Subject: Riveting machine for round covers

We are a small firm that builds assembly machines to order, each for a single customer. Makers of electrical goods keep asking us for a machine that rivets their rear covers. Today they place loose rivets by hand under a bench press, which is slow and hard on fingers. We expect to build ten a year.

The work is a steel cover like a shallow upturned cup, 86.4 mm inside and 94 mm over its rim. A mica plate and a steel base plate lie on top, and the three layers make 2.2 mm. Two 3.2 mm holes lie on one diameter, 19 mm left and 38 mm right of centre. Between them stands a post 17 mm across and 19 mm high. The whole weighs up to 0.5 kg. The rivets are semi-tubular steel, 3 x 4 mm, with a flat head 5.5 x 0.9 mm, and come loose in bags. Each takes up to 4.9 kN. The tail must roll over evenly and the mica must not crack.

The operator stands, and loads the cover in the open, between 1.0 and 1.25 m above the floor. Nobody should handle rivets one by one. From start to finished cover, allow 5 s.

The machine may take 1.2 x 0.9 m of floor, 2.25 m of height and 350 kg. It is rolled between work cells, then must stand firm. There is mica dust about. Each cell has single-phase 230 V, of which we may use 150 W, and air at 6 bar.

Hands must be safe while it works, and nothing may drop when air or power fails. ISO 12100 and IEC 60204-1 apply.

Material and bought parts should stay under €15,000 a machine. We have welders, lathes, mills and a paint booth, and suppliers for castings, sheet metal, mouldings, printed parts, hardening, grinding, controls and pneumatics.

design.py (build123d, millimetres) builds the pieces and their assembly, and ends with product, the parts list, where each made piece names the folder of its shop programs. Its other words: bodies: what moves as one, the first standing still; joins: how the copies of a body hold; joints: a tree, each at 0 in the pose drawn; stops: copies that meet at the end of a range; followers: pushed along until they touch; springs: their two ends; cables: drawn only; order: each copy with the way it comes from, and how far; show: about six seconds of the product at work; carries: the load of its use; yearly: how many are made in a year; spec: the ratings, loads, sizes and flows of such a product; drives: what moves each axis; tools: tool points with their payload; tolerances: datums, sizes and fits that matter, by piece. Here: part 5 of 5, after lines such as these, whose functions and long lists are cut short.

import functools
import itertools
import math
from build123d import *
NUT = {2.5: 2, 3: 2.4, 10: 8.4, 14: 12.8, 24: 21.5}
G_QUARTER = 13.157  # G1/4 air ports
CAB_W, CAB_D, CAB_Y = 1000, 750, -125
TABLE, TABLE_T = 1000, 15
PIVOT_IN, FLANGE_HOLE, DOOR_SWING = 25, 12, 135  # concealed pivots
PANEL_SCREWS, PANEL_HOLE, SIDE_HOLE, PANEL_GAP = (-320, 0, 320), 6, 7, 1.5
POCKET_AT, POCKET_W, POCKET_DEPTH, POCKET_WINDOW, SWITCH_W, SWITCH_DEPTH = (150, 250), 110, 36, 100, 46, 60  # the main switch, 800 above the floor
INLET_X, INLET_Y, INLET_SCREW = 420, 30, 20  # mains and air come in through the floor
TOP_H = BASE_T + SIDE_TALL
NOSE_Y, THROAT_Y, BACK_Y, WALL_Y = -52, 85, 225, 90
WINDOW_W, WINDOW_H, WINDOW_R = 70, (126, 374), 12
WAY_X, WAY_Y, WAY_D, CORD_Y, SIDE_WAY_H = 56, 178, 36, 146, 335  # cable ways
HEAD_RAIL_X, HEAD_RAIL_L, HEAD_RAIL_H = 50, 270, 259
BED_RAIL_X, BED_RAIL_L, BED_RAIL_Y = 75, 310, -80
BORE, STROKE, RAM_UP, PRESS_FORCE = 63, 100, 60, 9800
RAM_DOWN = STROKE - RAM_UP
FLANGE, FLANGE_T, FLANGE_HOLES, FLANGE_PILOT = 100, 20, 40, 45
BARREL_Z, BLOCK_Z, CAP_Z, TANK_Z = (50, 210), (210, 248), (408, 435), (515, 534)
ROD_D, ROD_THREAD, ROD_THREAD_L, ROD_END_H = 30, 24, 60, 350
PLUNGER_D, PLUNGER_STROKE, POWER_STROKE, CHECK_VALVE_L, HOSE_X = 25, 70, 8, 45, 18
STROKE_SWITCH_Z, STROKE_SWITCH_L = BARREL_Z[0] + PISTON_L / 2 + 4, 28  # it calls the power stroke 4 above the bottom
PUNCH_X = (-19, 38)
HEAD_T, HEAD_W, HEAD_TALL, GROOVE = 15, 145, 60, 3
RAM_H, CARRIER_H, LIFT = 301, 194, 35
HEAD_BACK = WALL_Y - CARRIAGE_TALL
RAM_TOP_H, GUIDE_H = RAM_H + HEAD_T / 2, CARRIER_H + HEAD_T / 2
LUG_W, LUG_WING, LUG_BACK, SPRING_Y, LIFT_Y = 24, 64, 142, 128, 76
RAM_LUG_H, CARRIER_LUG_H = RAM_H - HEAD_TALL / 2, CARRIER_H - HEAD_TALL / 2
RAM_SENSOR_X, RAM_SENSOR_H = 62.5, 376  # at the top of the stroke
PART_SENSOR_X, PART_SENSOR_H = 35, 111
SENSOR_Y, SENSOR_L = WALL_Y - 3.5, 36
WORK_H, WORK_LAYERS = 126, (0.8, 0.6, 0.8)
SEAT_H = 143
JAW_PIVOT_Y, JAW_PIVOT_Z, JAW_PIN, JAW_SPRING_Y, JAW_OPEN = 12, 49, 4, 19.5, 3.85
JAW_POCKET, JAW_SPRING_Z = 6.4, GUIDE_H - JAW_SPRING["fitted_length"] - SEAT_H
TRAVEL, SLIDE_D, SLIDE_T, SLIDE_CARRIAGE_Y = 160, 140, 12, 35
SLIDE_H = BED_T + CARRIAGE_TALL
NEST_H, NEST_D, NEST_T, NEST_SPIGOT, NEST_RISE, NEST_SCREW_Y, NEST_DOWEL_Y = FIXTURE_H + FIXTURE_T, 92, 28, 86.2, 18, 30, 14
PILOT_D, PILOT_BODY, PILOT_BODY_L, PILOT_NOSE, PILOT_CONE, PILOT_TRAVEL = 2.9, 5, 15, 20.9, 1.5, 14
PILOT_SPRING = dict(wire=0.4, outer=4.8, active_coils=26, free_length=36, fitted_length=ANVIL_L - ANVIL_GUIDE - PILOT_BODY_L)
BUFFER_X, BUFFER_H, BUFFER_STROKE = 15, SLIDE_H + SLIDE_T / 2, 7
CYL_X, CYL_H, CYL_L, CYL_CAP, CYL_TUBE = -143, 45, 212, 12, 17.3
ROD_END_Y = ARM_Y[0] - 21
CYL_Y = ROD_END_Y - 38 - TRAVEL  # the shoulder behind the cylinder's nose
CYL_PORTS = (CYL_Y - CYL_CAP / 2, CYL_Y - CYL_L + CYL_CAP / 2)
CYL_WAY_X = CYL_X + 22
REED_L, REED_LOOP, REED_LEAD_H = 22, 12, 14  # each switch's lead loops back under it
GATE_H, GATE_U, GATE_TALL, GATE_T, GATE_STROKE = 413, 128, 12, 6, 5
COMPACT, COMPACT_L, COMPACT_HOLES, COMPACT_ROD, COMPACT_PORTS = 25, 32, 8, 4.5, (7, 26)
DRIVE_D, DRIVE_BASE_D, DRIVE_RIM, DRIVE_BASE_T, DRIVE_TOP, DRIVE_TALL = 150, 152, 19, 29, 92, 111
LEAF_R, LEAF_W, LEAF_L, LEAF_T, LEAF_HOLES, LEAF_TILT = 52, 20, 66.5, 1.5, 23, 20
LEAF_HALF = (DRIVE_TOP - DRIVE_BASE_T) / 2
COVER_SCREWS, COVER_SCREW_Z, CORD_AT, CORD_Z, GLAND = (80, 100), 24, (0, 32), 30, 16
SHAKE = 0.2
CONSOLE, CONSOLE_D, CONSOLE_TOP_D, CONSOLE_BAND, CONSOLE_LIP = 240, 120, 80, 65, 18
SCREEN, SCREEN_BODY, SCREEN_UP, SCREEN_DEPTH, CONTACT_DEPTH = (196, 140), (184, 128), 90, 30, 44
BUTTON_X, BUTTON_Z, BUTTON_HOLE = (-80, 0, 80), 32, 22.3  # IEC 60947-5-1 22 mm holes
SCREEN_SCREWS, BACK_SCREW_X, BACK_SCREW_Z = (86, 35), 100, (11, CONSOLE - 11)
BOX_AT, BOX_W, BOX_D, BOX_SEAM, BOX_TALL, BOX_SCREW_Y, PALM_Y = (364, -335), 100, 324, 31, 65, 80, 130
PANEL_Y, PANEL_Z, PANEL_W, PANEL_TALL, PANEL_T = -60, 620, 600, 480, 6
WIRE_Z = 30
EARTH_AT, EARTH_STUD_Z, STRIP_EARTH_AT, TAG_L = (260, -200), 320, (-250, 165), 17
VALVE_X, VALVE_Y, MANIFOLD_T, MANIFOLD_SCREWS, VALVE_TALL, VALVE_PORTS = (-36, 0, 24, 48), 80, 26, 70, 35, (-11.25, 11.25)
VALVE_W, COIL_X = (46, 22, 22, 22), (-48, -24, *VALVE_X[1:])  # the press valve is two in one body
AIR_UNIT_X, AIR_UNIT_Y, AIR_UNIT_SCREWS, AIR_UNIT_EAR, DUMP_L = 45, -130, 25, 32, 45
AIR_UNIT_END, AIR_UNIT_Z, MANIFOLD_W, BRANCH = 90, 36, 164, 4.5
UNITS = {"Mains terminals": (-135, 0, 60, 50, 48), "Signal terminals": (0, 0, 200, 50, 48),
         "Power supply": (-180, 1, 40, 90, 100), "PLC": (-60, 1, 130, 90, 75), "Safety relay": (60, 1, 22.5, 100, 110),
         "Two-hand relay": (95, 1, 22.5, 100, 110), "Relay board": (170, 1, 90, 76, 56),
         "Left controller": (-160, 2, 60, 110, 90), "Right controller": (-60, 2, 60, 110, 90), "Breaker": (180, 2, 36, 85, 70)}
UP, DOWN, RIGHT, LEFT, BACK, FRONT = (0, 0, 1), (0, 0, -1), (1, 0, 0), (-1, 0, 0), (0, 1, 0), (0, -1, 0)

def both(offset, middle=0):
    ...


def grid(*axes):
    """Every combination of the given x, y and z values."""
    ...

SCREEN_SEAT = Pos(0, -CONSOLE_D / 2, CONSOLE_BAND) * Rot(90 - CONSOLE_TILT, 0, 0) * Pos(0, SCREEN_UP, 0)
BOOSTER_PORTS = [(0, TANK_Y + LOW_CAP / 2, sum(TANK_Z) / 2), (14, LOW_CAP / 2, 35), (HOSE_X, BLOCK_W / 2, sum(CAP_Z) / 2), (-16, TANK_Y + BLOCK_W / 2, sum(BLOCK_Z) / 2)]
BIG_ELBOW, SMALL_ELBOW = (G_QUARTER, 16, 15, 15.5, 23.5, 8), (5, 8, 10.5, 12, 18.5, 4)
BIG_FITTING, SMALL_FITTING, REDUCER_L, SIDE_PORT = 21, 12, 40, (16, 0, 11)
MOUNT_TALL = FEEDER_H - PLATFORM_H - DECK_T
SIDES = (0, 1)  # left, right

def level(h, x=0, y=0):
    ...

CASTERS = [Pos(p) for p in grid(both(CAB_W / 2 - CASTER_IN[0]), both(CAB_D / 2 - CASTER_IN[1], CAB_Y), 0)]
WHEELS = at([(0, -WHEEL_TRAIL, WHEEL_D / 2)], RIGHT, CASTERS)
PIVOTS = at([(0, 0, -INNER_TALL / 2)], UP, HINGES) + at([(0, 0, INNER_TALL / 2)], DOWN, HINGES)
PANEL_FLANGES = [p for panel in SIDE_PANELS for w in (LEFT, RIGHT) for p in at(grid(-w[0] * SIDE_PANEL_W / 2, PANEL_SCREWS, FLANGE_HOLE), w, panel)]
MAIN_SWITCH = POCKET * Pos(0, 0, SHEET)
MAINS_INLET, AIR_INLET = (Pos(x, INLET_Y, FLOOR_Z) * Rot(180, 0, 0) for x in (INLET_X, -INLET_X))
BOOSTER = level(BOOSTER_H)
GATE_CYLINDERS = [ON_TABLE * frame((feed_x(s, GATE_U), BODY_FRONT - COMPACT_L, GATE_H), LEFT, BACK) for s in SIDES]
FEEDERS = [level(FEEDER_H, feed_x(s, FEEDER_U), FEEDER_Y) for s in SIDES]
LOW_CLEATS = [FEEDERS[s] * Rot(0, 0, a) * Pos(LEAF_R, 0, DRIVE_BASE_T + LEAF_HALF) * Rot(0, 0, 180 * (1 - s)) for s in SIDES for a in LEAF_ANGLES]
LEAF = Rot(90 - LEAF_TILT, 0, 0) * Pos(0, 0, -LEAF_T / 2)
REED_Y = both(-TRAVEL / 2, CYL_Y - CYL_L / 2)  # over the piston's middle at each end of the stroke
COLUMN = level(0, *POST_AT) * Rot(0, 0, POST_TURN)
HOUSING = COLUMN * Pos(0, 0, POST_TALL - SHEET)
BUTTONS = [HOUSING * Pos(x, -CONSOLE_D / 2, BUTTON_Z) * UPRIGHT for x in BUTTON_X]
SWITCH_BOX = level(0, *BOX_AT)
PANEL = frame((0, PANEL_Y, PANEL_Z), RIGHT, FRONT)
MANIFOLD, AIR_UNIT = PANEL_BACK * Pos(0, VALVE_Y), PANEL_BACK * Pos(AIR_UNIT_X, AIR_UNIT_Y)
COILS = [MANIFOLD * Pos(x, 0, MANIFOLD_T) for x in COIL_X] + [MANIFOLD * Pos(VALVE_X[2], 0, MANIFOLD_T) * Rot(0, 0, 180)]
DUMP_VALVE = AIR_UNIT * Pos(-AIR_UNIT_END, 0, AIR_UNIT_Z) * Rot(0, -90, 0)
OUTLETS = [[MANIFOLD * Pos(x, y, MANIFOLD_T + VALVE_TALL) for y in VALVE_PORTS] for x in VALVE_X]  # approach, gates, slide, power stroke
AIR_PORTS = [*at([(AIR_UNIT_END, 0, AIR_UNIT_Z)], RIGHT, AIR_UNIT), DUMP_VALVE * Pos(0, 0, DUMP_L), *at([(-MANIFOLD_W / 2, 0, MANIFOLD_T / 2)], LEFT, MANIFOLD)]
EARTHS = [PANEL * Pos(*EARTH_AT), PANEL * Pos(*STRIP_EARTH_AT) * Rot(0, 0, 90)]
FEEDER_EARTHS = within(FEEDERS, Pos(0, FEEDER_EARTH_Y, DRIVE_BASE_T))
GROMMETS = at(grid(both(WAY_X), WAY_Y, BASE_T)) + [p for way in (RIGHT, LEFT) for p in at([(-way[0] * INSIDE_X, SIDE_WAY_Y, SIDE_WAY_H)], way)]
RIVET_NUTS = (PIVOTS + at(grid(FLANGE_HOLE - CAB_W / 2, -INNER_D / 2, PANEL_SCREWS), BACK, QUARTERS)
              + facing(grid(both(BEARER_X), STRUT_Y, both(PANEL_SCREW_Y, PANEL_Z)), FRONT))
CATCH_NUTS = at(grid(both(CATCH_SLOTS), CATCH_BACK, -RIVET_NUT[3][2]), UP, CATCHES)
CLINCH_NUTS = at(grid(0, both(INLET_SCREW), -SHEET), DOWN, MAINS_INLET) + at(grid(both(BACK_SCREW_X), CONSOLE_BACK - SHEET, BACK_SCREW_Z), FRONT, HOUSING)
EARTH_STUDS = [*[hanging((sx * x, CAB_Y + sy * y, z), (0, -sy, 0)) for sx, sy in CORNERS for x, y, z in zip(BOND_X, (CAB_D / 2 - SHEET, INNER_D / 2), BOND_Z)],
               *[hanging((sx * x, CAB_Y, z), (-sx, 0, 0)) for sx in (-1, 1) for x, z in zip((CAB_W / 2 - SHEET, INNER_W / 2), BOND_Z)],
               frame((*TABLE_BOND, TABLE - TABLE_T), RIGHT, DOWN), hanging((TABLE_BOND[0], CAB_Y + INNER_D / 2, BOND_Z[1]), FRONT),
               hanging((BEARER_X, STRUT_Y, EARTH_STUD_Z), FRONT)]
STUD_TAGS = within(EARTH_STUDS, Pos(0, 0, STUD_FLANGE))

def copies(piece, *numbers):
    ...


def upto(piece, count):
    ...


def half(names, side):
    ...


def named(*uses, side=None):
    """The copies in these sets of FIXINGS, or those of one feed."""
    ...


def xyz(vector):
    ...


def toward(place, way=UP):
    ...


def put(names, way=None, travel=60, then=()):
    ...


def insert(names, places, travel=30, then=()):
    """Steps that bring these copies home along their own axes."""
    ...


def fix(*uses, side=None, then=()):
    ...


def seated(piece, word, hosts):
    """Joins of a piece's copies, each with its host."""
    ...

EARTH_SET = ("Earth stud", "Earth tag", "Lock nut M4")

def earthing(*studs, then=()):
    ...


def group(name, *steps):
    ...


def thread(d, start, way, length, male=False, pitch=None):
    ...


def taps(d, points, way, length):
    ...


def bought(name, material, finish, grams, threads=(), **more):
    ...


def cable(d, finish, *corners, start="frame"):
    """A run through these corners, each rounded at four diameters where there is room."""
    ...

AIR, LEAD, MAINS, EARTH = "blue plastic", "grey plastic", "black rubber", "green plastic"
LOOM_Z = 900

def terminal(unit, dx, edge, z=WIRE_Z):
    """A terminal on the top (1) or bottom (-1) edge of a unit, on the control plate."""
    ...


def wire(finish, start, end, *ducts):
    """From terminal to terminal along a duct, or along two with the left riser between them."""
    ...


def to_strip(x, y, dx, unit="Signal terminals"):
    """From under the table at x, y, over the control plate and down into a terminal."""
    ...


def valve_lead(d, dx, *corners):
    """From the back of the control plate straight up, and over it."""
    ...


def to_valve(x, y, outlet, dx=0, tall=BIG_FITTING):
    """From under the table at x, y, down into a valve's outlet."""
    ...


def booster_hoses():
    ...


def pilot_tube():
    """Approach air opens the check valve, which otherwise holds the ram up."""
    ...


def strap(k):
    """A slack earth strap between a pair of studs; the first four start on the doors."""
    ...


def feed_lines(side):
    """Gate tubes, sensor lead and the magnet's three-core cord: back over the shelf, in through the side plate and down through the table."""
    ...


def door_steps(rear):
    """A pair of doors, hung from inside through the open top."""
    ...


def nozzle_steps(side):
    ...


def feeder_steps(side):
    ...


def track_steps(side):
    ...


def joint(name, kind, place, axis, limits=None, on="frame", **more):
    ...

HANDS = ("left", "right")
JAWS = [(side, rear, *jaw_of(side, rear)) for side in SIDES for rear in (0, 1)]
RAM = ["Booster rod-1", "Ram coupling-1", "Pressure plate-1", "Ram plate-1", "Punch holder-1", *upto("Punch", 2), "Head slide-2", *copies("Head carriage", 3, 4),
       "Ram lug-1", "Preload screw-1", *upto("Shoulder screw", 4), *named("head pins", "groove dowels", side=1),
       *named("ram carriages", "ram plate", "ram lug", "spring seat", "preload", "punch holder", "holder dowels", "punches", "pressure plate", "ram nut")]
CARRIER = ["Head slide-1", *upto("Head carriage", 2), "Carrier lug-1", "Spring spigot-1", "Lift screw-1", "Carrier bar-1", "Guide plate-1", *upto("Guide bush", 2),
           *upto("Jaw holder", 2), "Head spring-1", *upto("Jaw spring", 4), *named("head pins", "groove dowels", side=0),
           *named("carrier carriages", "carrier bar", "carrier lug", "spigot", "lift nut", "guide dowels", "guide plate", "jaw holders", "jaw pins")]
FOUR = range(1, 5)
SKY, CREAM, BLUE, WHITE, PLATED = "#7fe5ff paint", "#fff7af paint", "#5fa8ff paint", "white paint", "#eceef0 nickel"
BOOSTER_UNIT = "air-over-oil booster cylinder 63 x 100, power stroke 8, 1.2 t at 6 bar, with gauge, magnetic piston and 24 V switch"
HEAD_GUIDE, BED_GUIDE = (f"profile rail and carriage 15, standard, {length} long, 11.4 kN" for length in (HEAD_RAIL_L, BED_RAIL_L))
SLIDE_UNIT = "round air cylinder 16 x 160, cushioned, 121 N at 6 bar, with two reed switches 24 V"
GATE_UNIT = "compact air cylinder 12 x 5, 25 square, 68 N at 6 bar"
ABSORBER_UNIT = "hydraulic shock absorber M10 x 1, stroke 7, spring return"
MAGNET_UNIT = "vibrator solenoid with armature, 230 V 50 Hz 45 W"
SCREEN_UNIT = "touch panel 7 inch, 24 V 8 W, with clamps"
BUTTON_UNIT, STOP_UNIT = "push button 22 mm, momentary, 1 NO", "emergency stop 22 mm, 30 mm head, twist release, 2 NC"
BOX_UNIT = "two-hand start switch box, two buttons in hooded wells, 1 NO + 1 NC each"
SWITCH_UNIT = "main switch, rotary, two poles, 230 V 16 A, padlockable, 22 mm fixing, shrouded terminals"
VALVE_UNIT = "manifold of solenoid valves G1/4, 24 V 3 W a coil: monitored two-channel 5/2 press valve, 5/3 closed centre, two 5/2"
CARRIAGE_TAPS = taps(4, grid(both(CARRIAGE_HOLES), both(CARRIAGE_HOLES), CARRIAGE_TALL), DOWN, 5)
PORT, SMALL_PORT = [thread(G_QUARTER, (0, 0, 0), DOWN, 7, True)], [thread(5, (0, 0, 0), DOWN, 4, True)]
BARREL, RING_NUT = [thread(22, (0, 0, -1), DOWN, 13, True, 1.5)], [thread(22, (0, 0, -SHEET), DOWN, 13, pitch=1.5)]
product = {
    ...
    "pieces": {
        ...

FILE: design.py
        "Switch contacts": bought(SWITCH_UNIT, "PA6", "grey plastic", 110, RING_NUT),
        "Air inlet": bought("bulkhead air coupling M16 x 1.5, 8 mm tube", "brass", PLATED, 35, [thread(16, (0, 0, 0), DOWN, 20, True, 1.5)]),
        "Booster body": bought(BOOSTER_UNIT, "aluminium and steel", WHITE, 9000,
                               taps(10, grid(both(FLANGE_HOLES), both(FLANGE_HOLES), 0), UP, 18) + taps(G_QUARTER, BOOSTER_PORTS, FRONT, 10)),
        "Booster barrel": bought(BOOSTER_UNIT, "stainless steel 304", "#008600 paint", 1200),
        "Booster plunger": bought(BOOSTER_UNIT, "steel", "chrome", 1200),
        "Stroke switch": bought(BOOSTER_UNIT, "PA6", "white plastic", 6),
        "Booster rod": bought(BOOSTER_UNIT, "steel", "chrome", 2600, [thread(ROD_THREAD, (0, 0, 0), UP, ROD_THREAD_L, True, 2)]),
        "Head rail": bought(HEAD_GUIDE, "bearing steel", "ground steel", 390),
        "Head carriage": bought(HEAD_GUIDE, "bearing steel", "ground steel", 180, CARRIAGE_TAPS),
        "Bed rail": bought(BED_GUIDE, "bearing steel", "ground steel", 450),
        "Bed carriage": bought(BED_GUIDE, "bearing steel", "ground steel", 180, CARRIAGE_TAPS),
        "Slide cylinder": bought(SLIDE_UNIT, "stainless steel 304 and aluminium", "aluminium", 115,
                                 [thread(16, (0, 0, 0), UP, 17, True, 1.5), thread(16, (0, 0, -CYL_L), DOWN, 15, True, 1.5), *taps(5, grid(0, 10, [y - CYL_Y for y in CYL_PORTS]), FRONT, 5)]),
        "Slide rod": bought(SLIDE_UNIT, "stainless steel", "chrome", 58, [thread(6, (0, 0, ROD_END_Y - CYL_Y), DOWN, 16, True)]),
        "Cylinder foot": bought("foot bracket for ISO 6432 cylinders, 16 bore", "steel", "zinc steel", 55),
        "Floating joint": bought("floating joint M6 x 1", "steel", "blackened steel", 30, [thread(6, (0, 0, 0), DOWN, 11, True), thread(6, (0, 0, 30), DOWN, 10)]),
        "Shock absorber": bought(ABSORBER_UNIT, "steel", "blackened steel", 22, [thread(10, (0, 0, 4), UP, 50, True, 1)]),
        "Absorber plunger": bought(ABSORBER_UNIT, "steel", "chrome", 3),
        "Gate cylinder": bought(GATE_UNIT, "aluminium", "aluminium", 45, taps(5, grid(0, -COMPACT / 2, COMPACT_PORTS), BACK, 4.5)),
        "Gate rod": bought(GATE_UNIT, "stainless steel", "stainless steel", 7, [thread(3, (0, 0, COMPACT_L + COMPACT_ROD), DOWN, 8)]),
        "Feeder magnet": bought(MAGNET_UNIT, "electrical steel and copper", "blackened steel", 560),
        "Feeder armature": bought(MAGNET_UNIT, "electrical steel", "blackened steel", 95),

        "Feeder foot": bought("anti-vibration mount 15 x 11 M4, stud and tapped hole", "rubber NR", "grey", 7, [thread(4, (0, 0, 0), UP, 10, True), thread(4, (0, 0, -MOUNT_TALL), UP, 5.5)]),
        "Ram sensor": bought("inductive sensor M5 x 0.5, 24 V PNP", "stainless steel", "stainless steel", 6, [thread(5, (0, 0, 0), UP, SENSOR_L - 5, True, 0.5)]),
        "Part sensor": bought("diffuse photoelectric sensor M8 x 1, range 100, dark-on, 24 V PNP", "stainless steel", "stainless steel", 12, [thread(8, (0, 0, 0), UP, SENSOR_L - 5, True, 1)]),
        "Track sensor": bought("miniature photoelectric sensor, 24 V PNP", "PBT", "#3fa8ff plastic", 4),
        "Reed switch": bought(SLIDE_UNIT, "PA6", "black plastic", 4),
        "Touch screen": bought(SCREEN_UNIT, "PC-ABS and glass", "white plastic", 560, taps(3, grid(both(SCREEN_SCREWS[0]), both(SCREEN_SCREWS[1]), -SCREEN_DEPTH), UP, 6)),
        "Screen clamp": bought(SCREEN_UNIT, "PA6", "black plastic", 12),
        "Push button": bought(BUTTON_UNIT, "PA6", "white plastic", 14, BARREL),
        "Button contacts": bought(BUTTON_UNIT, "PA6", "grey plastic", 22, RING_NUT),
        "Emergency stop": bought(STOP_UNIT, "PA6", "white plastic", 23, BARREL),
        "Stop contacts": bought(STOP_UNIT, "PA6", "grey plastic", 32, RING_NUT),
        "Switch box": bought(BOX_UNIT, "aluminium", WHITE, 440),
        "Switch box lid": bought(BOX_UNIT, "aluminium", WHITE, 460),
        "Button hood": bought(BOX_UNIT, "PA6", "#0c3a14 plastic", 100),
        "Palm button": bought(BOX_UNIT, "PA6", "#0c3a14 plastic", 25),
        "DIN rail": bought("DIN rail 35 x 7.5, 460 long", "steel", "zinc steel", 165),
        "Duct": bought("slotted wiring duct 40 x 60, 480 long", "PVC", "grey plastic", 125),
        "Duct lid": bought("slotted wiring duct 40 x 60, 480 long", "PVC", "grey plastic", 48),
        "Riser duct": bought("slotted wiring duct 40 x 60, 260 long", "PVC", "grey plastic", 68),
        "Riser duct lid": bought("slotted wiring duct 40 x 60, 260 long", "PVC", "grey plastic", 26),
        "Mains terminals": bought("DIN rail terminal strip, 9 ways with earth, 2.5 mm2, IP20", "PA6", "grey plastic", 80),
        "Signal terminals": bought("DIN rail terminal strip, 32 ways of three levels, 1.5 mm2", "PA6", "grey plastic", 260),
        "Power supply": bought("DIN rail power supply 230 V to 24 V 60 W, 2.5 A, IP20", "PC", "dark grey plastic", 330),
        "PLC": bought("PLC, 16 inputs, 12 outputs, 24 V 6 W", "PC", "light grey plastic", 450),
        "Safety relay": bought("emergency stop safety relay, two channels, monitored reset, 24 V 2 W", "PA6", "yellow plastic", 210),
        "Two-hand relay": bought("two-hand safety relay, ISO 13851 type III C, with feedback loop, 24 V 2 W", "PA6", "yellow plastic", 210),
        "Relay board": bought("relay board, 8 channels, 24 V, on a DIN rail carrier", "PA6 and FR4", "green plastic", 190),
        "Feeder controller": bought("variable-frequency vibratory feeder controller 230 V 1.5 A, 40 to 400 Hz, 24 V enable input, IP20", "PC", "light grey plastic", 380),
        "Breaker": bought("circuit breaker, two poles, 230 V 10 A, IP20", "PA6", "white plastic", 220),
        "Grommet": bought("push-in grommet for a 36 hole, 32 clear", "rubber EPDM", "light grey rubber", 6),
        "Post grommet": bought("push-in grommet for a 24 hole, 20 clear", "rubber EPDM", "light grey rubber", 3),
        "Cord grommet": bought("push-in grommet for a 15 hole, 11 clear", "rubber EPDM", "light grey rubber", 2),
        "Cable gland": bought("cable gland M16 x 1.5, for 4.5 to 10 cable", "brass", PLATED, 25, [thread(GLAND, (0, 0, 0), DOWN, 6, True, 1.5)]),
        "Cable clamp": bought("strain relief clamp rail, 270 long, foam lined, cables 2 to 6", "PA6", "black plastic", 130),
        "Earth tag": bought("earth ring terminal M4, 2.5 mm2", "copper", "tin", 1),
        "Air unit": bought("air service unit G1/4: lockable dump valve, filter-regulator, lubricator, 24 V pressure switch", "aluminium", "light grey paint", 950,
                           [thread(G_QUARTER, (-w[0] * AIR_UNIT_END, 0, AIR_UNIT_Z), w, 10) for w in (LEFT, RIGHT)]),
        "Valve manifold": bought(VALVE_UNIT, "aluminium", "aluminium", 900,
                                 taps(G_QUARTER, grid(VALVE_X, VALVE_PORTS, MANIFOLD_T + VALVE_TALL), DOWN, 10)
                                 + [thread(G_QUARTER, (-w[0] * MANIFOLD_W / 2, 0, MANIFOLD_T / 2), w, 9) for w in (LEFT, RIGHT)]),
        "Dump valve": bought("3/2 solenoid dump valve G1/4, soft start, monitored spool, 24 V 3 W", "aluminium", "light grey paint", 230, PORT + taps(G_QUARTER, [(0, 0, DUMP_L)], DOWN, 10)),
        "Exhaust cleaner": bought("exhaust cleaner and silencer G1/4, coalescing, with drain cup and elbow", "PA6", "grey plastic", 140, PORT),
        "Valve coil": bought(VALVE_UNIT, "PA6 over copper", "black plastic", 90),
        "Hose fitting": bought("straight push-in fitting G1/4, 8 mm tube", "brass", PLATED, 18, PORT),
        "Branch fitting": bought("push-in branch Y G1/4, two 4 mm tubes", "brass", PLATED, 20, PORT),
        "Slide reducer": bought("pressure reducer G1/4, push-in for 4 mm tube, free return flow, set to 3.5 bar", "brass", PLATED, 60, PORT),
        "Check valve": bought("pilot-operated check valve with meter-out flow control G1/4, 8 mm tube, 4 mm pilot, with manual bleed", "brass", PLATED, 50, PORT),
        "Tee fitting": bought("push-in run tee G1/4, 8 mm tube, 4 mm branch", "brass", PLATED, 22, PORT),
        "Booster elbow": bought("push-in elbow G1/4, 8 mm tube", "brass and PBT", "white plastic", 22, PORT),
        "Ram flow control": bought("one-way flow control elbow G1/4, meter-out, 8 mm tube", "brass and PBT", "white plastic", 35, PORT),
        "Flow control": bought("one-way flow control elbow M5, 4 mm tube", "brass and PBT", "black plastic", 7, SMALL_PORT),
        "Gate fitting": bought("miniature push-in fitting M5, 4 mm tube", "brass", PLATED, 3, SMALL_PORT),
        "Rear cover": bought("workpiece: rear cover", "steel", "black paint", 85, prop=True),
        "Mica plate": bought("workpiece: mica plate", "mica", "dark grey", 7, prop=True),
        "Base plate": bought("workpiece: base plate", "steel", "zinc steel", 50, prop=True),
        "Rivet": bought("semi-tubular rivet 3 x 4, flat head 5.5 x 0.9 +-0.05, steel, grips 2.2", "zinc steel", "zinc steel", 0.26, prop=True),
    },
    # A spring lies between two bodies, but is listed with one of them
    "bodies": {
        "frame": ["Table-1"],
        "ram": RAM,
        "intensifier": ["Booster plunger-1"],
        "carrier": CARRIER,
        **{name: [jaw] for _, _, name, jaw, _ in JAWS},
        "slide": ["Slide plate-1", *upto("Bed carriage", 4), "Fixture plate-1", "Nest-1", *upto("Anvil", 2), *upto("Pilot spring", 2), "Rear cover-1", "Mica plate-1", "Base plate-1",
                  *upto("Pilot post", 2), "Slide arm-1", "Floating joint-1", "Slide rod-1", *upto("Nest magnet", 2),
                  *named("slide carriages", "slide pins", "fixture dowels", "fixture", "nest dowels", "nest", "arm", "rod nut")],
        **{f"{HANDS[s]} pilot": [f"Pilot pin-{s + 1}"] for s in SIDES},
        "absorber": ["Absorber plunger-1"],
        **{f"{HANDS[s]} gate": [f"{HANDS[s].title()} gate-1", f"Gate rod-{s + 1}", *named("gates", side=s)] for s in SIDES},
        **{f"{HANDS[s]} bowl": [f"{HANDS[s].title()} bowl-1", *[f"{piece}-{s + 1}" for piece in ("Feeder top", "Feeder armature", "Bowl washer", "Bowl wiper", "Chute half", "Mirrored chute half")],
                                *half(upto("Spring block", 12)[6:], s), *half(upto("Leaf clamp", 12)[6:], s), *half(upto("Rivet", 6), s),
                                *named("armatures", "high blocks", "leaf heads", "bowl dowels", "bowls", "wipers", "chute dowels", "chute halves", "chute nuts", "chutes", side=s)] for s in SIDES},
        **{f"door {k}": [f"Door-{k}", f"Door handle-{k}", *named("handles")[2 * k - 2:2 * k], *[f"{piece}-{2 * k - 1}" for piece in EARTH_SET]] for k in FOUR},
        **{f"swivel {k}": [f"Caster body-{k}"] for k in FOUR},
        **{f"wheel {k}": [f"Caster wheel-{k}"] for k in FOUR},
    },
    "joins": [
        # MIG fillets on the frame, stitches on its floor and the switch's pocket, TIG on the screen housing, and a stud gun for the earth studs
        *[[f"Long rail-{rail}", f"Corner post-{post}", "weld"] for ends in ((1, 2), (3, 4)) for rail in ends for post in ends],
        *[[f"Cross rail-{rail}", f"Corner post-{post}", "weld"] for ends in ((1, 4), (2, 3)) for rail in ends for post in ends],
        *[[f"Cross rail-{bearer}", f"Long rail-{rail}", "weld"] for bearer in (5, 6) for rail in (2, 4)],
        *[[f"Mullion-{(rail + 1) // 2}", f"Long rail-{rail}", "weld"] for rail in FOUR],
        *[[f"Caster plate-{k}", f"{other}", "weld"] for k in FOUR for other in (f"Corner post-{k}", f"Long rail-{1 if k < 3 else 3}")],
        *[[f"Table tab-{k + 1}", f"Long rail-{2 + 2 * (k // 3)}", "weld"] for k in range(6)],
        *[["Floor panel-1", f"{piece}-{k}", "weld"] for piece in ("Long rail", "Cross rail") for k in (1, 3)],
        *[[f"Strut-{k}", other, "weld"] for k in (1, 2) for other in ("Floor panel-1", f"Cross rail-{k + 4}")],
        ["Gusset-1", "Left shelf-1", "weld"], ["Gusset-2", "Right shelf-1", "weld"], ["Switch pocket-1", "Switch panel-1", "weld"],
        *[["Screen post-1", other, "weld"] for other in ("Post plug-1", "Housing doubler-1")],
        *[["Screen housing-1", other, "weld"] for other in ("Housing doubler-1", *upto("Housing side", 2))],
        *seated("Earth stud", "weld", [*[host for k in FOUR for host in (f"Door-{k}", f"Long rail-{2 if k < 3 else 4}")],
                                       "Side panel-1", "Cross rail-4", "Switch panel-1", "Cross rail-2", "Table-1", "Long rail-4", "Strut-2"]),
        *seated("Rivet nut M5", "crimp", copies("Long rail", 1, 1, 3, 3, 2, 2, 4, 4) + sorted(upto("Corner post", 4) * len(PANEL_SCREWS)) + copies("Strut", 1, 1, 2, 2)),
        *seated("Rivet nut M3", "crimp", sorted(upto("Mullion", 2) * 4)),
        *seated("Clinch nut", "press", ["Floor panel-1"] * 2 + ["Screen housing-1"] * 4),
        *[[pin, host, "press"] for use, hosts in (*[(use, ["Rear plate-1"] * 2) for use in ("foot dowels", "wall dowels", "crown dowels", "head rail pins")],
                                                  ("bed rail pins", ["Press base-1"] * 2), ("slide pins", ["Slide plate-1"] * 2), ("head pins", upto("Head slide", 2)),
                                                  ("groove dowels", upto("Head slide", 2)), ("holder dowels", ["Ram plate-1"] * 2),
                                                  ("shelf dowels", ["Left side plate-1", "Right side plate-1"]), ("stand dowels", ["Left shelf-1", "Right shelf-1"]),
                                                  ("track dowels", upto("Track half", 2)), ("chute dowels", upto("Chute half", 2)),
                                                  ("guide dowels", ["Carrier bar-1"] * 2), ("jaw pins", upto("Jaw holder", 2)), ("fixture dowels", ["Slide plate-1"] * 2),
                                                  ("nest dowels", ["Fixture plate-1"] * 2), ("bowl dowels", upto("Feeder top", 2)))
          for side, host in enumerate(hosts) for pin in named(use, side=side)],
        *seated("Grommet", "press", ["Press base-1"] * 2 + ["Left side plate-1", "Right side plate-1"]),
        *seated("Post grommet", "press", ["Table-1"] * 2 + ["Housing doubler-1"]),
        *seated("Cord grommet", "press", ["Press base-1"] * 2 + ["Table-1"] * 2),
        *seated("Guide bush", "press", ["Guide plate-1"] * 2),
        *seated("Nest magnet", "glue", ["Nest-1"] * 2), ["Inlet boot-1", "Mains inlet-1", "press"],
        *[[f"{unit}-1", f"DIN rail-{row + 1}", "snap"] for unit, (_, row, *_) in UNITS.items() if "controller" not in unit],
        *[[controller, "DIN rail-3", "snap"] for controller in upto("Feeder controller", 2)],
        *[["Rear cover-1", anvil, "rests"] for anvil in upto("Anvil", 2)], ["Mica plate-1", "Rear cover-1", "rests"], ["Base plate-1", "Mica plate-1", "rests"],
        *[[rivet, f"{HANDS[s].title()} bowl-1", "rests"] for s in SIDES for rivet in half(upto("Rivet", 6), s)],
    ],
    "joints": [
        # The rod's thread sets the shut height, the stop screw the jaws' height over the pilots, and the lift screw their height at the tracks
        joint("ram", "slide", level(RAM_H), UP, (-RAM_DOWN, RAM_UP)),
        joint("intensifier", "slide", BOOSTER * Pos(0, 0, CAP_Z[0] - 12), DOWN, (0, PLUNGER_STROKE), after={"ram": -RAM_DOWN}),
        joint("carrier", "slide", level(CARRIER_H, HEAD_RAIL_X, HEAD_BACK), UP, (0, LIFT)),
        *[joint(name, "hinge", level(SEAT_H + JAW_PIVOT_Z, PUNCH_X[side], both(JAW_PIVOT_Y)[rear]), (LEFT, RIGHT)[rear], (0, JAW_OPEN), "carrier") for side, rear, name, _, _ in JAWS],
        joint("slide", "slide", level(SLIDE_H, BED_RAIL_X), FRONT, (0, TRAVEL)),
        *[joint(f"{HANDS[s]} pilot", "slide", level(WORK_H - 12, PUNCH_X[s]), UP, (-PILOT_TRAVEL, 0), "slide") for s in SIDES],
        joint("absorber", "slide", level(BUFFER_H, BUFFER_X, WALL_Y), FRONT, (0, BUFFER_STROKE)),
        *[joint(f"{HANDS[s]} gate", "slide", GATE_CYLINDERS[s] * Pos(0, 0, COMPACT_L), BACK, (0, GATE_STROKE)) for s in SIDES],
        # A bowl has no pivot: it twists and rises together on three leaves, which are straight at rest
        *[joint(f"{HANDS[s]} bowl", "hinge", FEEDERS[s] * Pos(0, 0, DRIVE_TOP - LEAF_HALF), UP, both(SHAKE)) for s in SIDES],
        # A door swings by hand once it is pulled off its magnet, which holds it shut
        *[joint(f"door {k}", "hinge", PIVOTS[k - 1], (UP, DOWN)[k % 2], (0, DOOR_SWING), holds_by="hand") for k in FOUR],
        *[joint(f"swivel {k}", "hinge", CASTERS[k - 1] * Pos(0, 0, 88), UP) for k in FOUR],
        *[joint(f"wheel {k}", "hinge", WHEELS[k - 1], RIGHT, on=f"swivel {k}") for k in FOUR],
    ],
    "stops": [
        *[{"joint": "ram", "at": end, "between": ["Booster rod-1", "Booster body-1"]} for end in (-RAM_DOWN, RAM_UP)],
        {"joint": "carrier", "at": 0, "between": ["Carrier lug-1", "Carrier stop screw-1"]},
        *[{"joint": name, "at": end, "between": [jaw, f"{other}-{side + 1}"]} for side, _, name, jaw, _ in JAWS for end, other in ((0, "Guide bush"), (JAW_OPEN, "Jaw holder"))],
        *[{"joint": f"{HANDS[s]} pilot", "at": end, "between": [f"Pilot pin-{s + 1}", f"{other}-{s + 1}"]} for s in SIDES for end, other in ((0, "Anvil"), (-PILOT_TRAVEL, "Pilot post"))],
        {"joint": "slide", "at": 0, "between": ["Slide plate-1", "Slide stop screw-1"]},
        {"joint": "slide", "at": TRAVEL, "between": ["Slide rod-1", "Slide cylinder-1"]},
        *[{"joint": f"{HANDS[s]} gate", "at": end, "between": [f"Gate rod-{s + 1}", f"Gate cylinder-{s + 1}"]} for s in SIDES for end in (0, GATE_STROKE)],
        *[{"joint": f"door {k}", "at": end, "between": [f"Door-{k}", f"{other}-{k}"]} for k in FOUR for end, other in ((0, "Door catch"), (DOOR_SWING, "Corner post"))],
    ],
    "followers": [
        {"joint": "carrier", "between": ["Lift screw-1", "Ram lug-1"], "toward": -1},
        *[{"joint": name, "between": [jaw, f"Punch-{side + 1}"], "toward": -1} for side, _, name, jaw, _ in JAWS],
        *[{"joint": f"{HANDS[s]} pilot", "between": [f"Pilot pin-{s + 1}", f"Punch-{s + 1}"], "toward": 1} for s in SIDES],
        {"joint": "absorber", "between": ["Absorber plunger-1", "Slide plate-1"], "toward": 1},
    ],
    "springs": [
        {"copy": "Head spring-1", "from": ["carrier", [0, SPRING_Y, TABLE + CARRIER_LUG_H + HEAD_T]], "to": ["ram", [0, SPRING_Y, TABLE + RAM_LUG_H - NUT[14]]]},
        *[{"copy": spring, "from": [name, [PUNCH_X[side], both(JAW_SPRING_Y)[rear], TABLE + SEAT_H + JAW_SPRING_Z]],
           "to": ["carrier", [PUNCH_X[side], both(JAW_SPRING_Y)[rear], TABLE + GUIDE_H]]} for side, rear, name, _, spring in JAWS],
        *[{"copy": f"Pilot spring-{s + 1}", "from": ["slide", [PUNCH_X[s], 0, TABLE + NEST_H]],
           "to": [f"{HANDS[s]} pilot", [PUNCH_X[s], 0, TABLE + NEST_H + PILOT_SPRING["fitted_length"]]]} for s in SIDES],
        *[{"copy": f"Leaf spring-{k + 1}", "from": ["frame", xyz((place * LEAF * Pos(0, -LEAF_L / 2)).position)],
           "to": [f"{HANDS[k // 3]} bowl", xyz((place * LEAF * Pos(0, LEAF_L / 2)).position)]} for k, place in enumerate(LOW_CLEATS)],
    ],
    "drives": [
        # Cylinders at 0.6 MPa, the slide's at 0.35: rated is the pull on the rod's side, peak the push. The ram approaches with 1870 N, and has its peak in the power
        # stroke only: 11,900 N before seal friction, which the regulator brings down to the press force
        # The flow control in the check valve sets the ram's speed down, and the one on the oil reservoir its speed up
        {"joint": "ram", "by": ["Booster body-1", "Booster rod-1"], "rated": 1440, "peak": PRESS_FORCE, "speed": 150},
        {"joint": "intensifier", "by": ["Booster body-1", "Booster plunger-1"], "rated": 1570, "peak": 1870, "speed": 150},
        {"joint": "slide", "by": ["Slide cylinder-1", "Slide rod-1"], "rated": 60, "peak": 70, "speed": 250},
        *[{"joint": f"{HANDS[s]} gate", "by": [f"Gate cylinder-{s + 1}", f"Gate rod-{s + 1}"], "rated": 51, "peak": 68, "speed": 60} for s in SIDES],
        *[{"joint": f"{HANDS[s]} bowl", "by": [f"Feeder magnet-{s + 1}", f"Feeder armature-{s + 1}"], "rated": 2, "peak": 3, "speed": 125} for s in SIDES],
    ],
    "tools": [{"on": "Nest-1", "at": [0, 0, TABLE + WORK_H], "payload_kg": 0.5}],
    # 230 V, 10 A, finger-safe throughout: inlet, main switch, two-pole breaker, then the 24 V supply (0.6 A) and two feeder controllers (0.4 A each), which are tuned
    #   to their bowls. Earth runs from the inlet to a stud on the frame and one on the control plate, from the plate to the mains terminals, and as the third core
    #   of each magnet's cord to its feeder's base. Doors, side panels and table each have a strap to the frame.
    # 24 V, 2.5 A: PLC 0.25 A, screen 0.35 A, two safety relays 0.2 A, relay board 0.15 A, six of the seven valve coils 0.75 A, sensors 0.2 A.
    # 15 PLC inputs: ram up, end of approach, slide in and out, two tracks full, two part sensors, air pressure, start and reset buttons, the state of each
    #   safety relay, and the spool sensors of press valve and dump valve.
    # 7 PLC outputs, by the relay board: press valve, power stroke, slide in, slide out, gates, and the enable of each feeder controller.
    # The emergency stop goes to the safety relay on two channels. It drops the dump valve and the supply of the relay board and of the two-hand relay, until it is
    #   reset: the air is vented, the check valve holds the ram, and the slide's valve centres and holds the slide.
    # The palm buttons go to the two-hand relay, whose signal starts the PLC's cycle. Its two outputs feed only the press valve's two coils, the power stroke and slide in:
    #   on letting go the ram rises and the slide stands, while bowls and gates run on. Each relay has its valve's spool sensor in its feedback loop.
    # Air, regulated to suit the press force, and reduced to 0.35 MPa for the slide: inlet, service unit, dump valve, manifold; four 8 mm hoses to the booster, 4 mm tubes to the slide, the gates and the check valve's pilot.
    #   The power stroke's valve draws its forward air from the press valve's outlet
    "cables": [
        cable(7, MAINS, *[MAINS_INLET * Pos(0, 5, z) for z in (-22, -130)], *[MAIN_SWITCH * Pos(10, y, -40) for y in (-400, -SWITCH_W / 2)]),
        cable(7, MAINS, *[MAIN_SWITCH * Pos(-10, y, -40) for y in (-SWITCH_W / 2, -550)], PANEL * Pos(UNITS["Breaker"][0], -370, WIRE_Z), PANEL * Pos(terminal("Breaker", 0, -1))),
        cable(3, EARTH, *[EARTHS[1] * Pos(0, -y, 2.5) for y in (TAG_L, 35)], *[PANEL * Pos(terminal("Mains terminals", dx, -1, 22)) * Pos(0, y) for dx, y in ((-55, -20), (-26, -20), (-26, 0))]),
        *[cable(3, EARTH, MAINS_INLET * Pos(x, -7, -22), MAINS_INLET * Pos(x, -7, -100), tag * Pos(0, -90, 20), tag * Pos(0, -45, 2.5), tag * Pos(0, -TAG_L, 2.5))
          for x, tag in ((2, EARTHS[0]), (-2, STUD_TAGS[-1]))],
        *[strap(k) for k in range(len(STUD_TAGS) // 2)],
        wire(MAINS, terminal("Breaker", 0, 1, 24), terminal("Power supply", 0, -1), 1),
        *[wire(MAINS, terminal("Breaker", 0, 1, z), terminal(unit, 0, 1), 1) for unit, z in (("Left controller", 30), ("Right controller", 36))],
        *[wire(MAINS, terminal(unit, -20, 1, z), terminal("Mains terminals", dx, -1), 1, 0) for unit, z, dx in (("Left controller", 16, -20), ("Right controller", 20, 20))],
        *[wire(LEAD, terminal("Relay board", 30, -1, z), terminal(unit, 20, 1), 1) for unit, z in (("Left controller", 34), ("Right controller", 39))],
        wire(LEAD, terminal("Power supply", 0, 1, 25), terminal("PLC", -40, 1), 0),
        wire(LEAD, terminal("Power supply", 0, 1, 30), terminal("Safety relay", 0, 1), 0),
        wire(LEAD, terminal("Power supply", 0, 1, 35), terminal("Signal terminals", -80, -1), 0),
        *[wire(LEAD, terminal("PLC", dx, 1, 22), terminal("Signal terminals", dx - 60, -1)) for dx in (0, 20, 40)],
        wire(LEAD, terminal("Safety relay", 0, 1, 22), terminal("Signal terminals", 60, -1)),
        wire(LEAD, terminal("PLC", 40, -1, 16), terminal("Relay board", -30, -1), 1),
        wire(LEAD, terminal("Safety relay", 0, -1, 20), terminal("Relay board", -10, -1), 1),
        wire(LEAD, terminal("Safety relay", 0, 1, 38), terminal("Two-hand relay", 5, 1), 0),
        wire(LEAD, terminal("Two-hand relay", 5, 1, 22), terminal("Signal terminals", 98, -1)),
        wire(LEAD, terminal("Two-hand relay", 5, -1, 25), terminal("Relay board", 10, -1), 1),
        *[wire(LEAD, terminal(relay, dx, -1, z), terminal("PLC", 60, -1), 1) for relay, dx, z in (("Safety relay", 0, 33), ("Two-hand relay", 5, 39))],
        wire(LEAD, terminal("Relay board", -30, 1), terminal("Signal terminals", 80, -1), 0),
        *[valve_lead(4, -x * 5 / 8, coil * Pos(0, 76, 46)) for x, coil in zip(COIL_X, COILS)],
        valve_lead(4, -45, *[COILS[-1] * Pos(x, y, 46) for x, y in ((0, 76), (0, 100), (-46, 100))]),
        valve_lead(3, 35, *[MANIFOLD * Pos(x, y, 45) for x, y in ((VALVE_X[0], -33.5), (VALVE_X[0], -55), (-74, -55))]),
        valve_lead(4, 22, DUMP_VALVE * Pos(0, 58, 25)),
        valve_lead(3, 45, *[AIR_UNIT * Pos(p) for p in ((-77, 58, AIR_UNIT_Z), (-77, 85, AIR_UNIT_Z), (-127, 85, 56))]),
        cable(3, LEAD, *[level(RAM_SENSOR_H, RAM_SENSOR_X, y) for y in (SENSOR_Y + SENSOR_L, WAY_Y - 12)], *to_strip(RAM_SENSOR_X, WAY_Y - 12, 56)),
        cable(3, LEAD, *[BOOSTER * Pos(p) for p in ((18, 37, STROKE_SWITCH_Z - STROKE_SWITCH_L / 2), (18, 37, 56), (18, 110, 56), (10, WAY_Y - 16, 56))],
              level(TOP_H - 20, 10, WAY_Y - 16), level(WINDOW_H[1] + 20, RAM_SENSOR_X, WAY_Y - 7), *to_strip(RAM_SENSOR_X, WAY_Y - 7, 62)),
        *[cable(3, LEAD, level(PART_SENSOR_H, hand * PART_SENSOR_X, SENSOR_Y + SENSOR_L), level(PART_SENSOR_H, hand * PART_SENSOR_X, WAY_Y - 13),
                level(60, hand * WAY_X, WAY_Y - 13), *to_strip(hand * WAY_X, WAY_Y - 13, 40 * hand)) for hand in (-1, 1)],
        *[cable(2.4, LEAD, *[level(CYL_H, CYL_X + 12, reed - (REED_L / 2 + out) * way) for out in (0, REED_LOOP)],
                *[level(REED_LEAD_H, CYL_WAY_X, y) for y in (reed - (REED_L / 2 + REED_LOOP) * way, port - 4 * way)],
                *to_strip(CYL_WAY_X, port - 4 * way, -75 + 5 * way)) for reed, port, way in zip(REED_Y, CYL_PORTS, (1, -1))],
        cable(5, LEAD, *[HOUSING * SCREEN_SEAT * Pos(0, y, 8 - SCREEN_DEPTH) for y in (-SCREEN_BODY[1] / 2, -SCREEN_BODY[1] / 2 - 14)], HOUSING * Pos(0, 14, 58), HOUSING * Pos(0, 6, -20),
              *to_strip(*xyz((COLUMN * Pos(0, 6)).position)[:2], 68)),
        *[cable(2.4, LEAD, button * Pos(0, up, -CONTACT_DEPTH), HOUSING * Pos(x, y, BUTTON_Z + up), *[HOUSING * Pos(x / 16, y, BUTTON_Z + up)] * bool(x),
                *to_strip(*xyz((COLUMN * Pos(x / 16, y)).position)[:2], 83 + x / 16 + y)) for button, x in zip(BUTTONS, BUTTON_X) for up, y in ((-8, -5), (8, -2.5))],
        *[cable(4, LEAD, SWITCH_BOX * Pos(0, way * (PALM_Y - 11), 22), SWITCH_BOX * Pos(0, 4 * way, 22), *to_strip(BOX_AT[0], BOX_AT[1] + 4 * way, 93 + 3 * way)) for way in (-1, 1)],
        cable(8, AIR, AIR_INLET * Pos(0, 0, -20), (-INLET_X, INLET_Y, PANEL_Z + AIR_UNIT_Y), AIR_PORTS[0] * Pos(0, 0, 60), AIR_PORTS[0] * Pos(0, 0, BIG_FITTING)),
        cable(8, AIR, *[AIR_PORTS[k] * Pos(0, 0, z) for k, z in ((1, BIG_FITTING), (1, 55), (2, 55 + AIR_UNIT_END + DUMP_L - AIR_UNIT_X - MANIFOLD_W / 2), (2, BIG_FITTING))]),
        *[cable(4, AIR, level(CYL_H - SMALL_ELBOW[4], CYL_WAY_X, y), (CYL_WAY_X, y, z), (CYL_WAY_X, 120, z), *to_valve(CYL_WAY_X, 120, outlet, tall=REDUCER_L))
          for y, z, outlet in zip(CYL_PORTS, (LOOM_Z + 35, LOOM_Z + 28), OUTLETS[2])],
        *booster_hoses(), pilot_tube(), *feed_lines(0), *feed_lines(1),
    ],
    "order": [
        put("Floor panel-1"), put(upto("Clinch nut", 2), UP), put(copies("Long rail", 1, 3), UP), put(copies("Cross rail", 1, 3), UP), put(upto("Corner post", 4), UP), put(upto("Caster plate", 4), DOWN),
        put(upto("Mullion", 2), UP), put(upto("Strut", 2), UP), put(copies("Long rail", 2, 4), UP), put(copies("Cross rail", 2, 4, 5, 6), UP),
        *earthing(*range(2, len(EARTH_STUDS), 2), then=[(0, 0, 100)]), *earthing(len(EARTH_STUDS)), put(upto("Table tab", 6), UP),
        *insert(upto("Rivet nut M5", len(RIVET_NUTS)), RIVET_NUTS), *insert(upto("Rivet nut M3", len(CATCH_NUTS)), CATCH_NUTS),
        *[put([f"Caster {part}-{k}" for part in ("top", "body", "wheel")], DOWN) for k in FOUR], *fix("casters"),
        put(["Mains inlet-1", "Air inlet-1"], DOWN), *fix("mains inlet", "air inlet"), put("Inlet boot-1", UP),
        group("controls", put("Control plate-1"), put(upto("DIN rail", 3), FRONT), put(upto("Duct", 2) + upto("Riser duct", 2), FRONT), *fix("DIN rails", "ducts"),
              put([f"{unit}-1" for unit in UNITS if "controller" not in unit] + upto("Feeder controller", 2), FRONT, 80),
              put(upto("Duct lid", 2), FRONT), put(upto("Riser duct lid", 2), FRONT), put("Cable clamp-1", FRONT), *fix("cable clamp"),
              group("valves", put(["Valve manifold-1", *upto("Valve coil", len(COILS))]), put("Exhaust cleaner-1", LEFT)), put("@valves", BACK),
              group("air supply", put("Air unit-1"), put("Dump valve-1", RIGHT)), put("@air supply", BACK), *fix("manifold", "air unit"),
              *[put(f"Hose fitting-{k + 1}", toward(port)) for k, port in enumerate(AIR_PORTS)],
              put(upto("Hose fitting", 6)[3:] + ["Tee fitting-1"] + upto("Branch fitting", 2) + upto("Slide reducer", 2), BACK)),
        {"put": ["@controls"], "path": [[0, -110, 0], [900, 0, 0]]}, *fix("control plate"), put(upto("Earth tag", len(STUD_TAGS + FEEDER_EARTHS + EARTHS))[-len(EARTHS):], FRONT), *fix("earths"),
        group("left panel", put("Side panel-1"), *earthing(9)), put("@left panel", LEFT),
        group("right panel", put("Switch panel-1"), put("Switch pocket-1", LEFT), *earthing(11), put("Main switch-1", RIGHT), put("Switch contacts-1", LEFT)), put("@right panel", RIGHT, 120),
        *[put(half(upto("Panel washer", len(PANEL_FLANGES)), s), (LEFT, RIGHT)[s]) for s in SIDES], *fix("side panels"),
        *door_steps(0), *door_steps(1), *fix("handles"),
        group("table", put("Table-1"), *earthing(13), put(upto("Post grommet", 2), DOWN), put(copies("Cord grommet", 3, 4), UP),
              group("console", put("Screen housing-1"), *insert(upto("Clinch nut", 6)[2:], CLINCH_NUTS[2:], 10, [Vector(toward(HOUSING, LEFT)) * CONSOLE]),
                    put("Housing doubler-1", toward(HOUSING, LEFT), CONSOLE), put("Screen post-1", DOWN), put("Post plug-1", DOWN),
                    put("Housing side-1", toward(HOUSING, LEFT)), put("Housing side-2", toward(HOUSING, RIGHT)),
                    put("Post grommet-3", UP, 40, [Vector(toward(HOUSING, BACK)) * CONSOLE_D]),
                    put("Touch screen-1", toward(HOUSING * SCREEN_SEAT)), put(upto("Screen clamp", 2), toward(HOUSING, BACK), 130),
                    *fix("screen clamps", then=[Vector(toward(HOUSING, BACK)) * CONSOLE_D]),
                    put([*upto("Push button", 2), "Emergency stop-1"], toward(HOUSING, FRONT)),
                    put([*upto("Button contacts", 2), "Stop contacts-1"], toward(HOUSING, BACK), 30, [(0, 0, 8), Vector(toward(HOUSING, BACK)) * CONSOLE_D]),
                    put("Housing back-1", toward(HOUSING, BACK)), *fix("housing back")),
              put("@console", UP), *fix("post")),
        put("@table", UP), *fix("table"),
        put("Switch box-1", UP), *fix("switch box"), put(["Switch box lid-1", "Button hood-1", *upto("Palm button", 2)], UP),
        group("press", put("Press base-1"), put(upto("Cord grommet", 2), UP), *fix("bed rail pins"), put(upto("Bed rail", 2), UP), *fix("bed rails"), put("Backing block-1", UP), *fix("backing block"),
              put(copies("Bed carriage", 3, 4), FRONT, 330), put(upto("Bed carriage", 2), FRONT, 260),
              group("slide plate", put("Slide plate-1"), *fix("slide pins")), put("@slide plate", UP), *fix("slide carriages", "fixture dowels"),

              put("Slide arm-1", LEFT), *fix("arm"), put("Floating joint-1", FRONT), put("Fixture plate-1", UP), *fix("fixture", "nest dowels"),
              put(upto("Pilot post", 2), UP), put(upto("Pilot spring", 2), UP), put(upto("Pilot pin", 2), UP), put(upto("Anvil", 2), UP, 70), put("Nest-1", UP, 70), *fix("nest"),
              put(upto("Nest magnet", 2), UP),
              *[put(part, UP) for part in ("Rear cover-1", "Mica plate-1", "Base plate-1")],
              group("rear plate", put("Rear plate-1"), *fix("foot dowels", "wall dowels", "crown dowels", "head rail pins"),
                    put(upto("Head rail", 2), FRONT), *fix("head rails"), put(upto("Head carriage", 2), UP, 320), put(copies("Head carriage", 3, 4), UP, 210),
                    put("Stop block-1", BACK), *fix("stop block"), put("Carrier stop screw-1", UP), *fix("carrier stop"),
                    put(["Shock absorber-1", "Absorber plunger-1"], BACK), put(["Slide stop screw-1", "Ram sensor-1", *upto("Part sensor", 2)], BACK),
                    *fix("absorber", "slide stop", "ram sensor", "part sensors")),
              put("@rear plate", UP, 180), put("Left side plate-1", LEFT), put("Right side plate-1", RIGHT), *fix("rear plate", "side plates", "rear plate foot"),
              *[put(f"Grommet-{k}", toward(GROMMETS[k - 1]), 30, [(0, 100, 0)]) for k in FOUR],
              group("carrier", put("Head slide-1"), *fix("head pins", "groove dowels", side=0), put("Carrier lug-1", BACK), *fix("carrier lug"), put("Spring spigot-1", UP), *fix("spigot", "lift nut")),
              put("@carrier", FRONT, 400), *fix("carrier carriages"), put("Head spring-1", UP, 300), *fix("spring seat"),
              group("ram", put("Head slide-2"), *fix("head pins", "groove dowels", side=1), put("Ram lug-1", BACK), *fix("ram lug")),
              put("@ram", FRONT, 400), *fix("ram carriages"), put("Preload screw-1", UP, 240), *fix("preload"), put("Lift screw-1", UP, 310),
              group("tools", put("Carrier bar-1"), *fix("guide dowels"),
                    group("guide", put("Guide plate-1"), put(upto("Guide bush", 2), UP), nozzle_steps(0), put("@left nozzle", DOWN), nozzle_steps(1), put("@right nozzle", DOWN),
                          *fix("jaw holders")),
                    put("@guide", UP, 90), *fix("guide plate"),
                    group("punches", put("Ram plate-1"), *fix("holder dowels"), put("Punch holder-1", DOWN), *fix("punch holder"), put(upto("Punch", 2), DOWN), *fix("punches")),
                    put("@punches", UP, 90)),
              put("@tools", FRONT, 400), *fix("carrier bar", "ram plate", then=[(0, 200, 0)]),
              put("Pressure plate-1", UP, 180), *fix("pressure plate"),
              group("booster", put("Top plate-1"), put([f"Booster {part}-1" for part in ("body", "barrel", "plunger", "rod")] + ["Stroke switch-1"], UP, 170), *fix("booster"),
                    put([*upto("Booster elbow", 2), "Ram flow control-1", "Check valve-1"], BACK, 10), put(named("ram nut"), DOWN), put("Ram coupling-1", DOWN)),
              put("@booster", UP, 150), *fix("top plate"), *[put(half(upto("Shoulder screw", 4), s), UP, 80, [(20 * s - 10, 0, 0), (0, -200, 0)]) for s in SIDES]),
        put("@press", UP, 620), *fix("anchors", "bed"),
        put(upto("Cylinder block", 2), UP),
        group("cylinder", put(["Slide cylinder-1", "Slide rod-1", *upto("Reed switch", 2)]), put("Cylinder foot-1", BACK, 220), put("Cylinder foot-2", FRONT), *fix("cylinder", "rod nut"),
              put(upto("Flow control", 2), RIGHT)),
        {"put": ["@cylinder"], "path": [[0, -15, 0], [0, 0, 1050]]}, *fix("cylinder feet"),
        *fix("shelf dowels"),
        *[step for s in SIDES for step in (group(f"{HANDS[s]} shelf", put(f"{HANDS[s].title()} shelf-1"), put(f"Gusset-{s + 1}", DOWN, 90)), put(f"@{HANDS[s]} shelf", (LEFT, RIGHT)[s]))],
        *fix("shelves"), put(["Left deck-1", "Right deck-1"], UP), *fix("decks"), put(upto("Platform stud", 8), UP), *fix("stud nuts", "under platforms"),
        track_steps(0), {"put": ["@left escapement"], "path": [[0, -300, 0]]}, track_steps(1), {"put": ["@right escapement"], "path": [[0, -300, 0]]}, *fix("stand dowels", "stands"),
        feeder_steps(0), put("@left feeder", UP, 200), feeder_steps(1), put("@right feeder", UP, 200),
        *[put(name, UP, 18, [away]) for s in SIDES for name, away in zip(named("over platforms", side=s), [(0, -150, 0), (0, 150, 0)] + [(300 * s - 150, 0, 0)] * 2)],
        put(upto("Rivet", 6), UP),
    ],
    "show": [
        {"move": {"ram": RAM_UP, "left bowl": SHAKE, "right bowl": -SHAKE}, "seconds": 0.6},
        {"move": {"slide": TRAVEL, "left bowl": -SHAKE, "right bowl": SHAKE}, "seconds": 1.1},
        {"move": {"left gate": GATE_STROKE, "right gate": GATE_STROKE, "left bowl": SHAKE, "right bowl": -SHAKE}, "seconds": 0.4},
        {"move": {"left gate": 0, "right gate": 0, "left bowl": -SHAKE, "right bowl": SHAKE}, "seconds": 0.4},
        {"move": {"slide": 0, "left bowl": 0, "right bowl": 0}, "seconds": 1.1},
        {"move": {"ram": POWER_STROKE - RAM_DOWN}, "seconds": 1},
        {"move": {"ram": -RAM_DOWN, "intensifier": PLUNGER_STROKE}, "seconds": 0.6},
        {"move": {"ram": RAM_UP, "intensifier": 0}, "seconds": 1.1},
        {"move": {"slide": TRAVEL}, "seconds": 1.1},
    ],
    # Matched and marked pairs: each is screwed up and set true, its dowel holes are reamed through both pieces, and the one that comes off is eased to a slip fit.
    # The pieces' own programs carry this last reaming
    "tolerances": {"together": [*[["Rear plate", other] for other in ("Press base", "Left side plate", "Right side plate", "Top plate")],
                                ["Slide plate", "Fixture plate"], ["Fixture plate", "Nest"], ["Ram plate", "Punch holder"], ["Carrier bar", "Guide plate"],
                                ["Feeder top", "Left bowl"], ["Feeder top", "Right bowl"]]},
    "carries": [{"on": upto("Anvil", 2), "newtons": 5}],
    # The punches push back on the booster with as much as the anvils take: the press load stays in the frame and never reaches the cabinet
    "spec": {"size": [CAB_W, CAB_D, 2040], "grams": 312000,
             "volts": 230, "watts": 150, "loads": [{"on": anvil, "newtons": PRESS_FORCE / 2, "way": list(DOWN)} for anvil in upto("Anvil", 2)]},
}
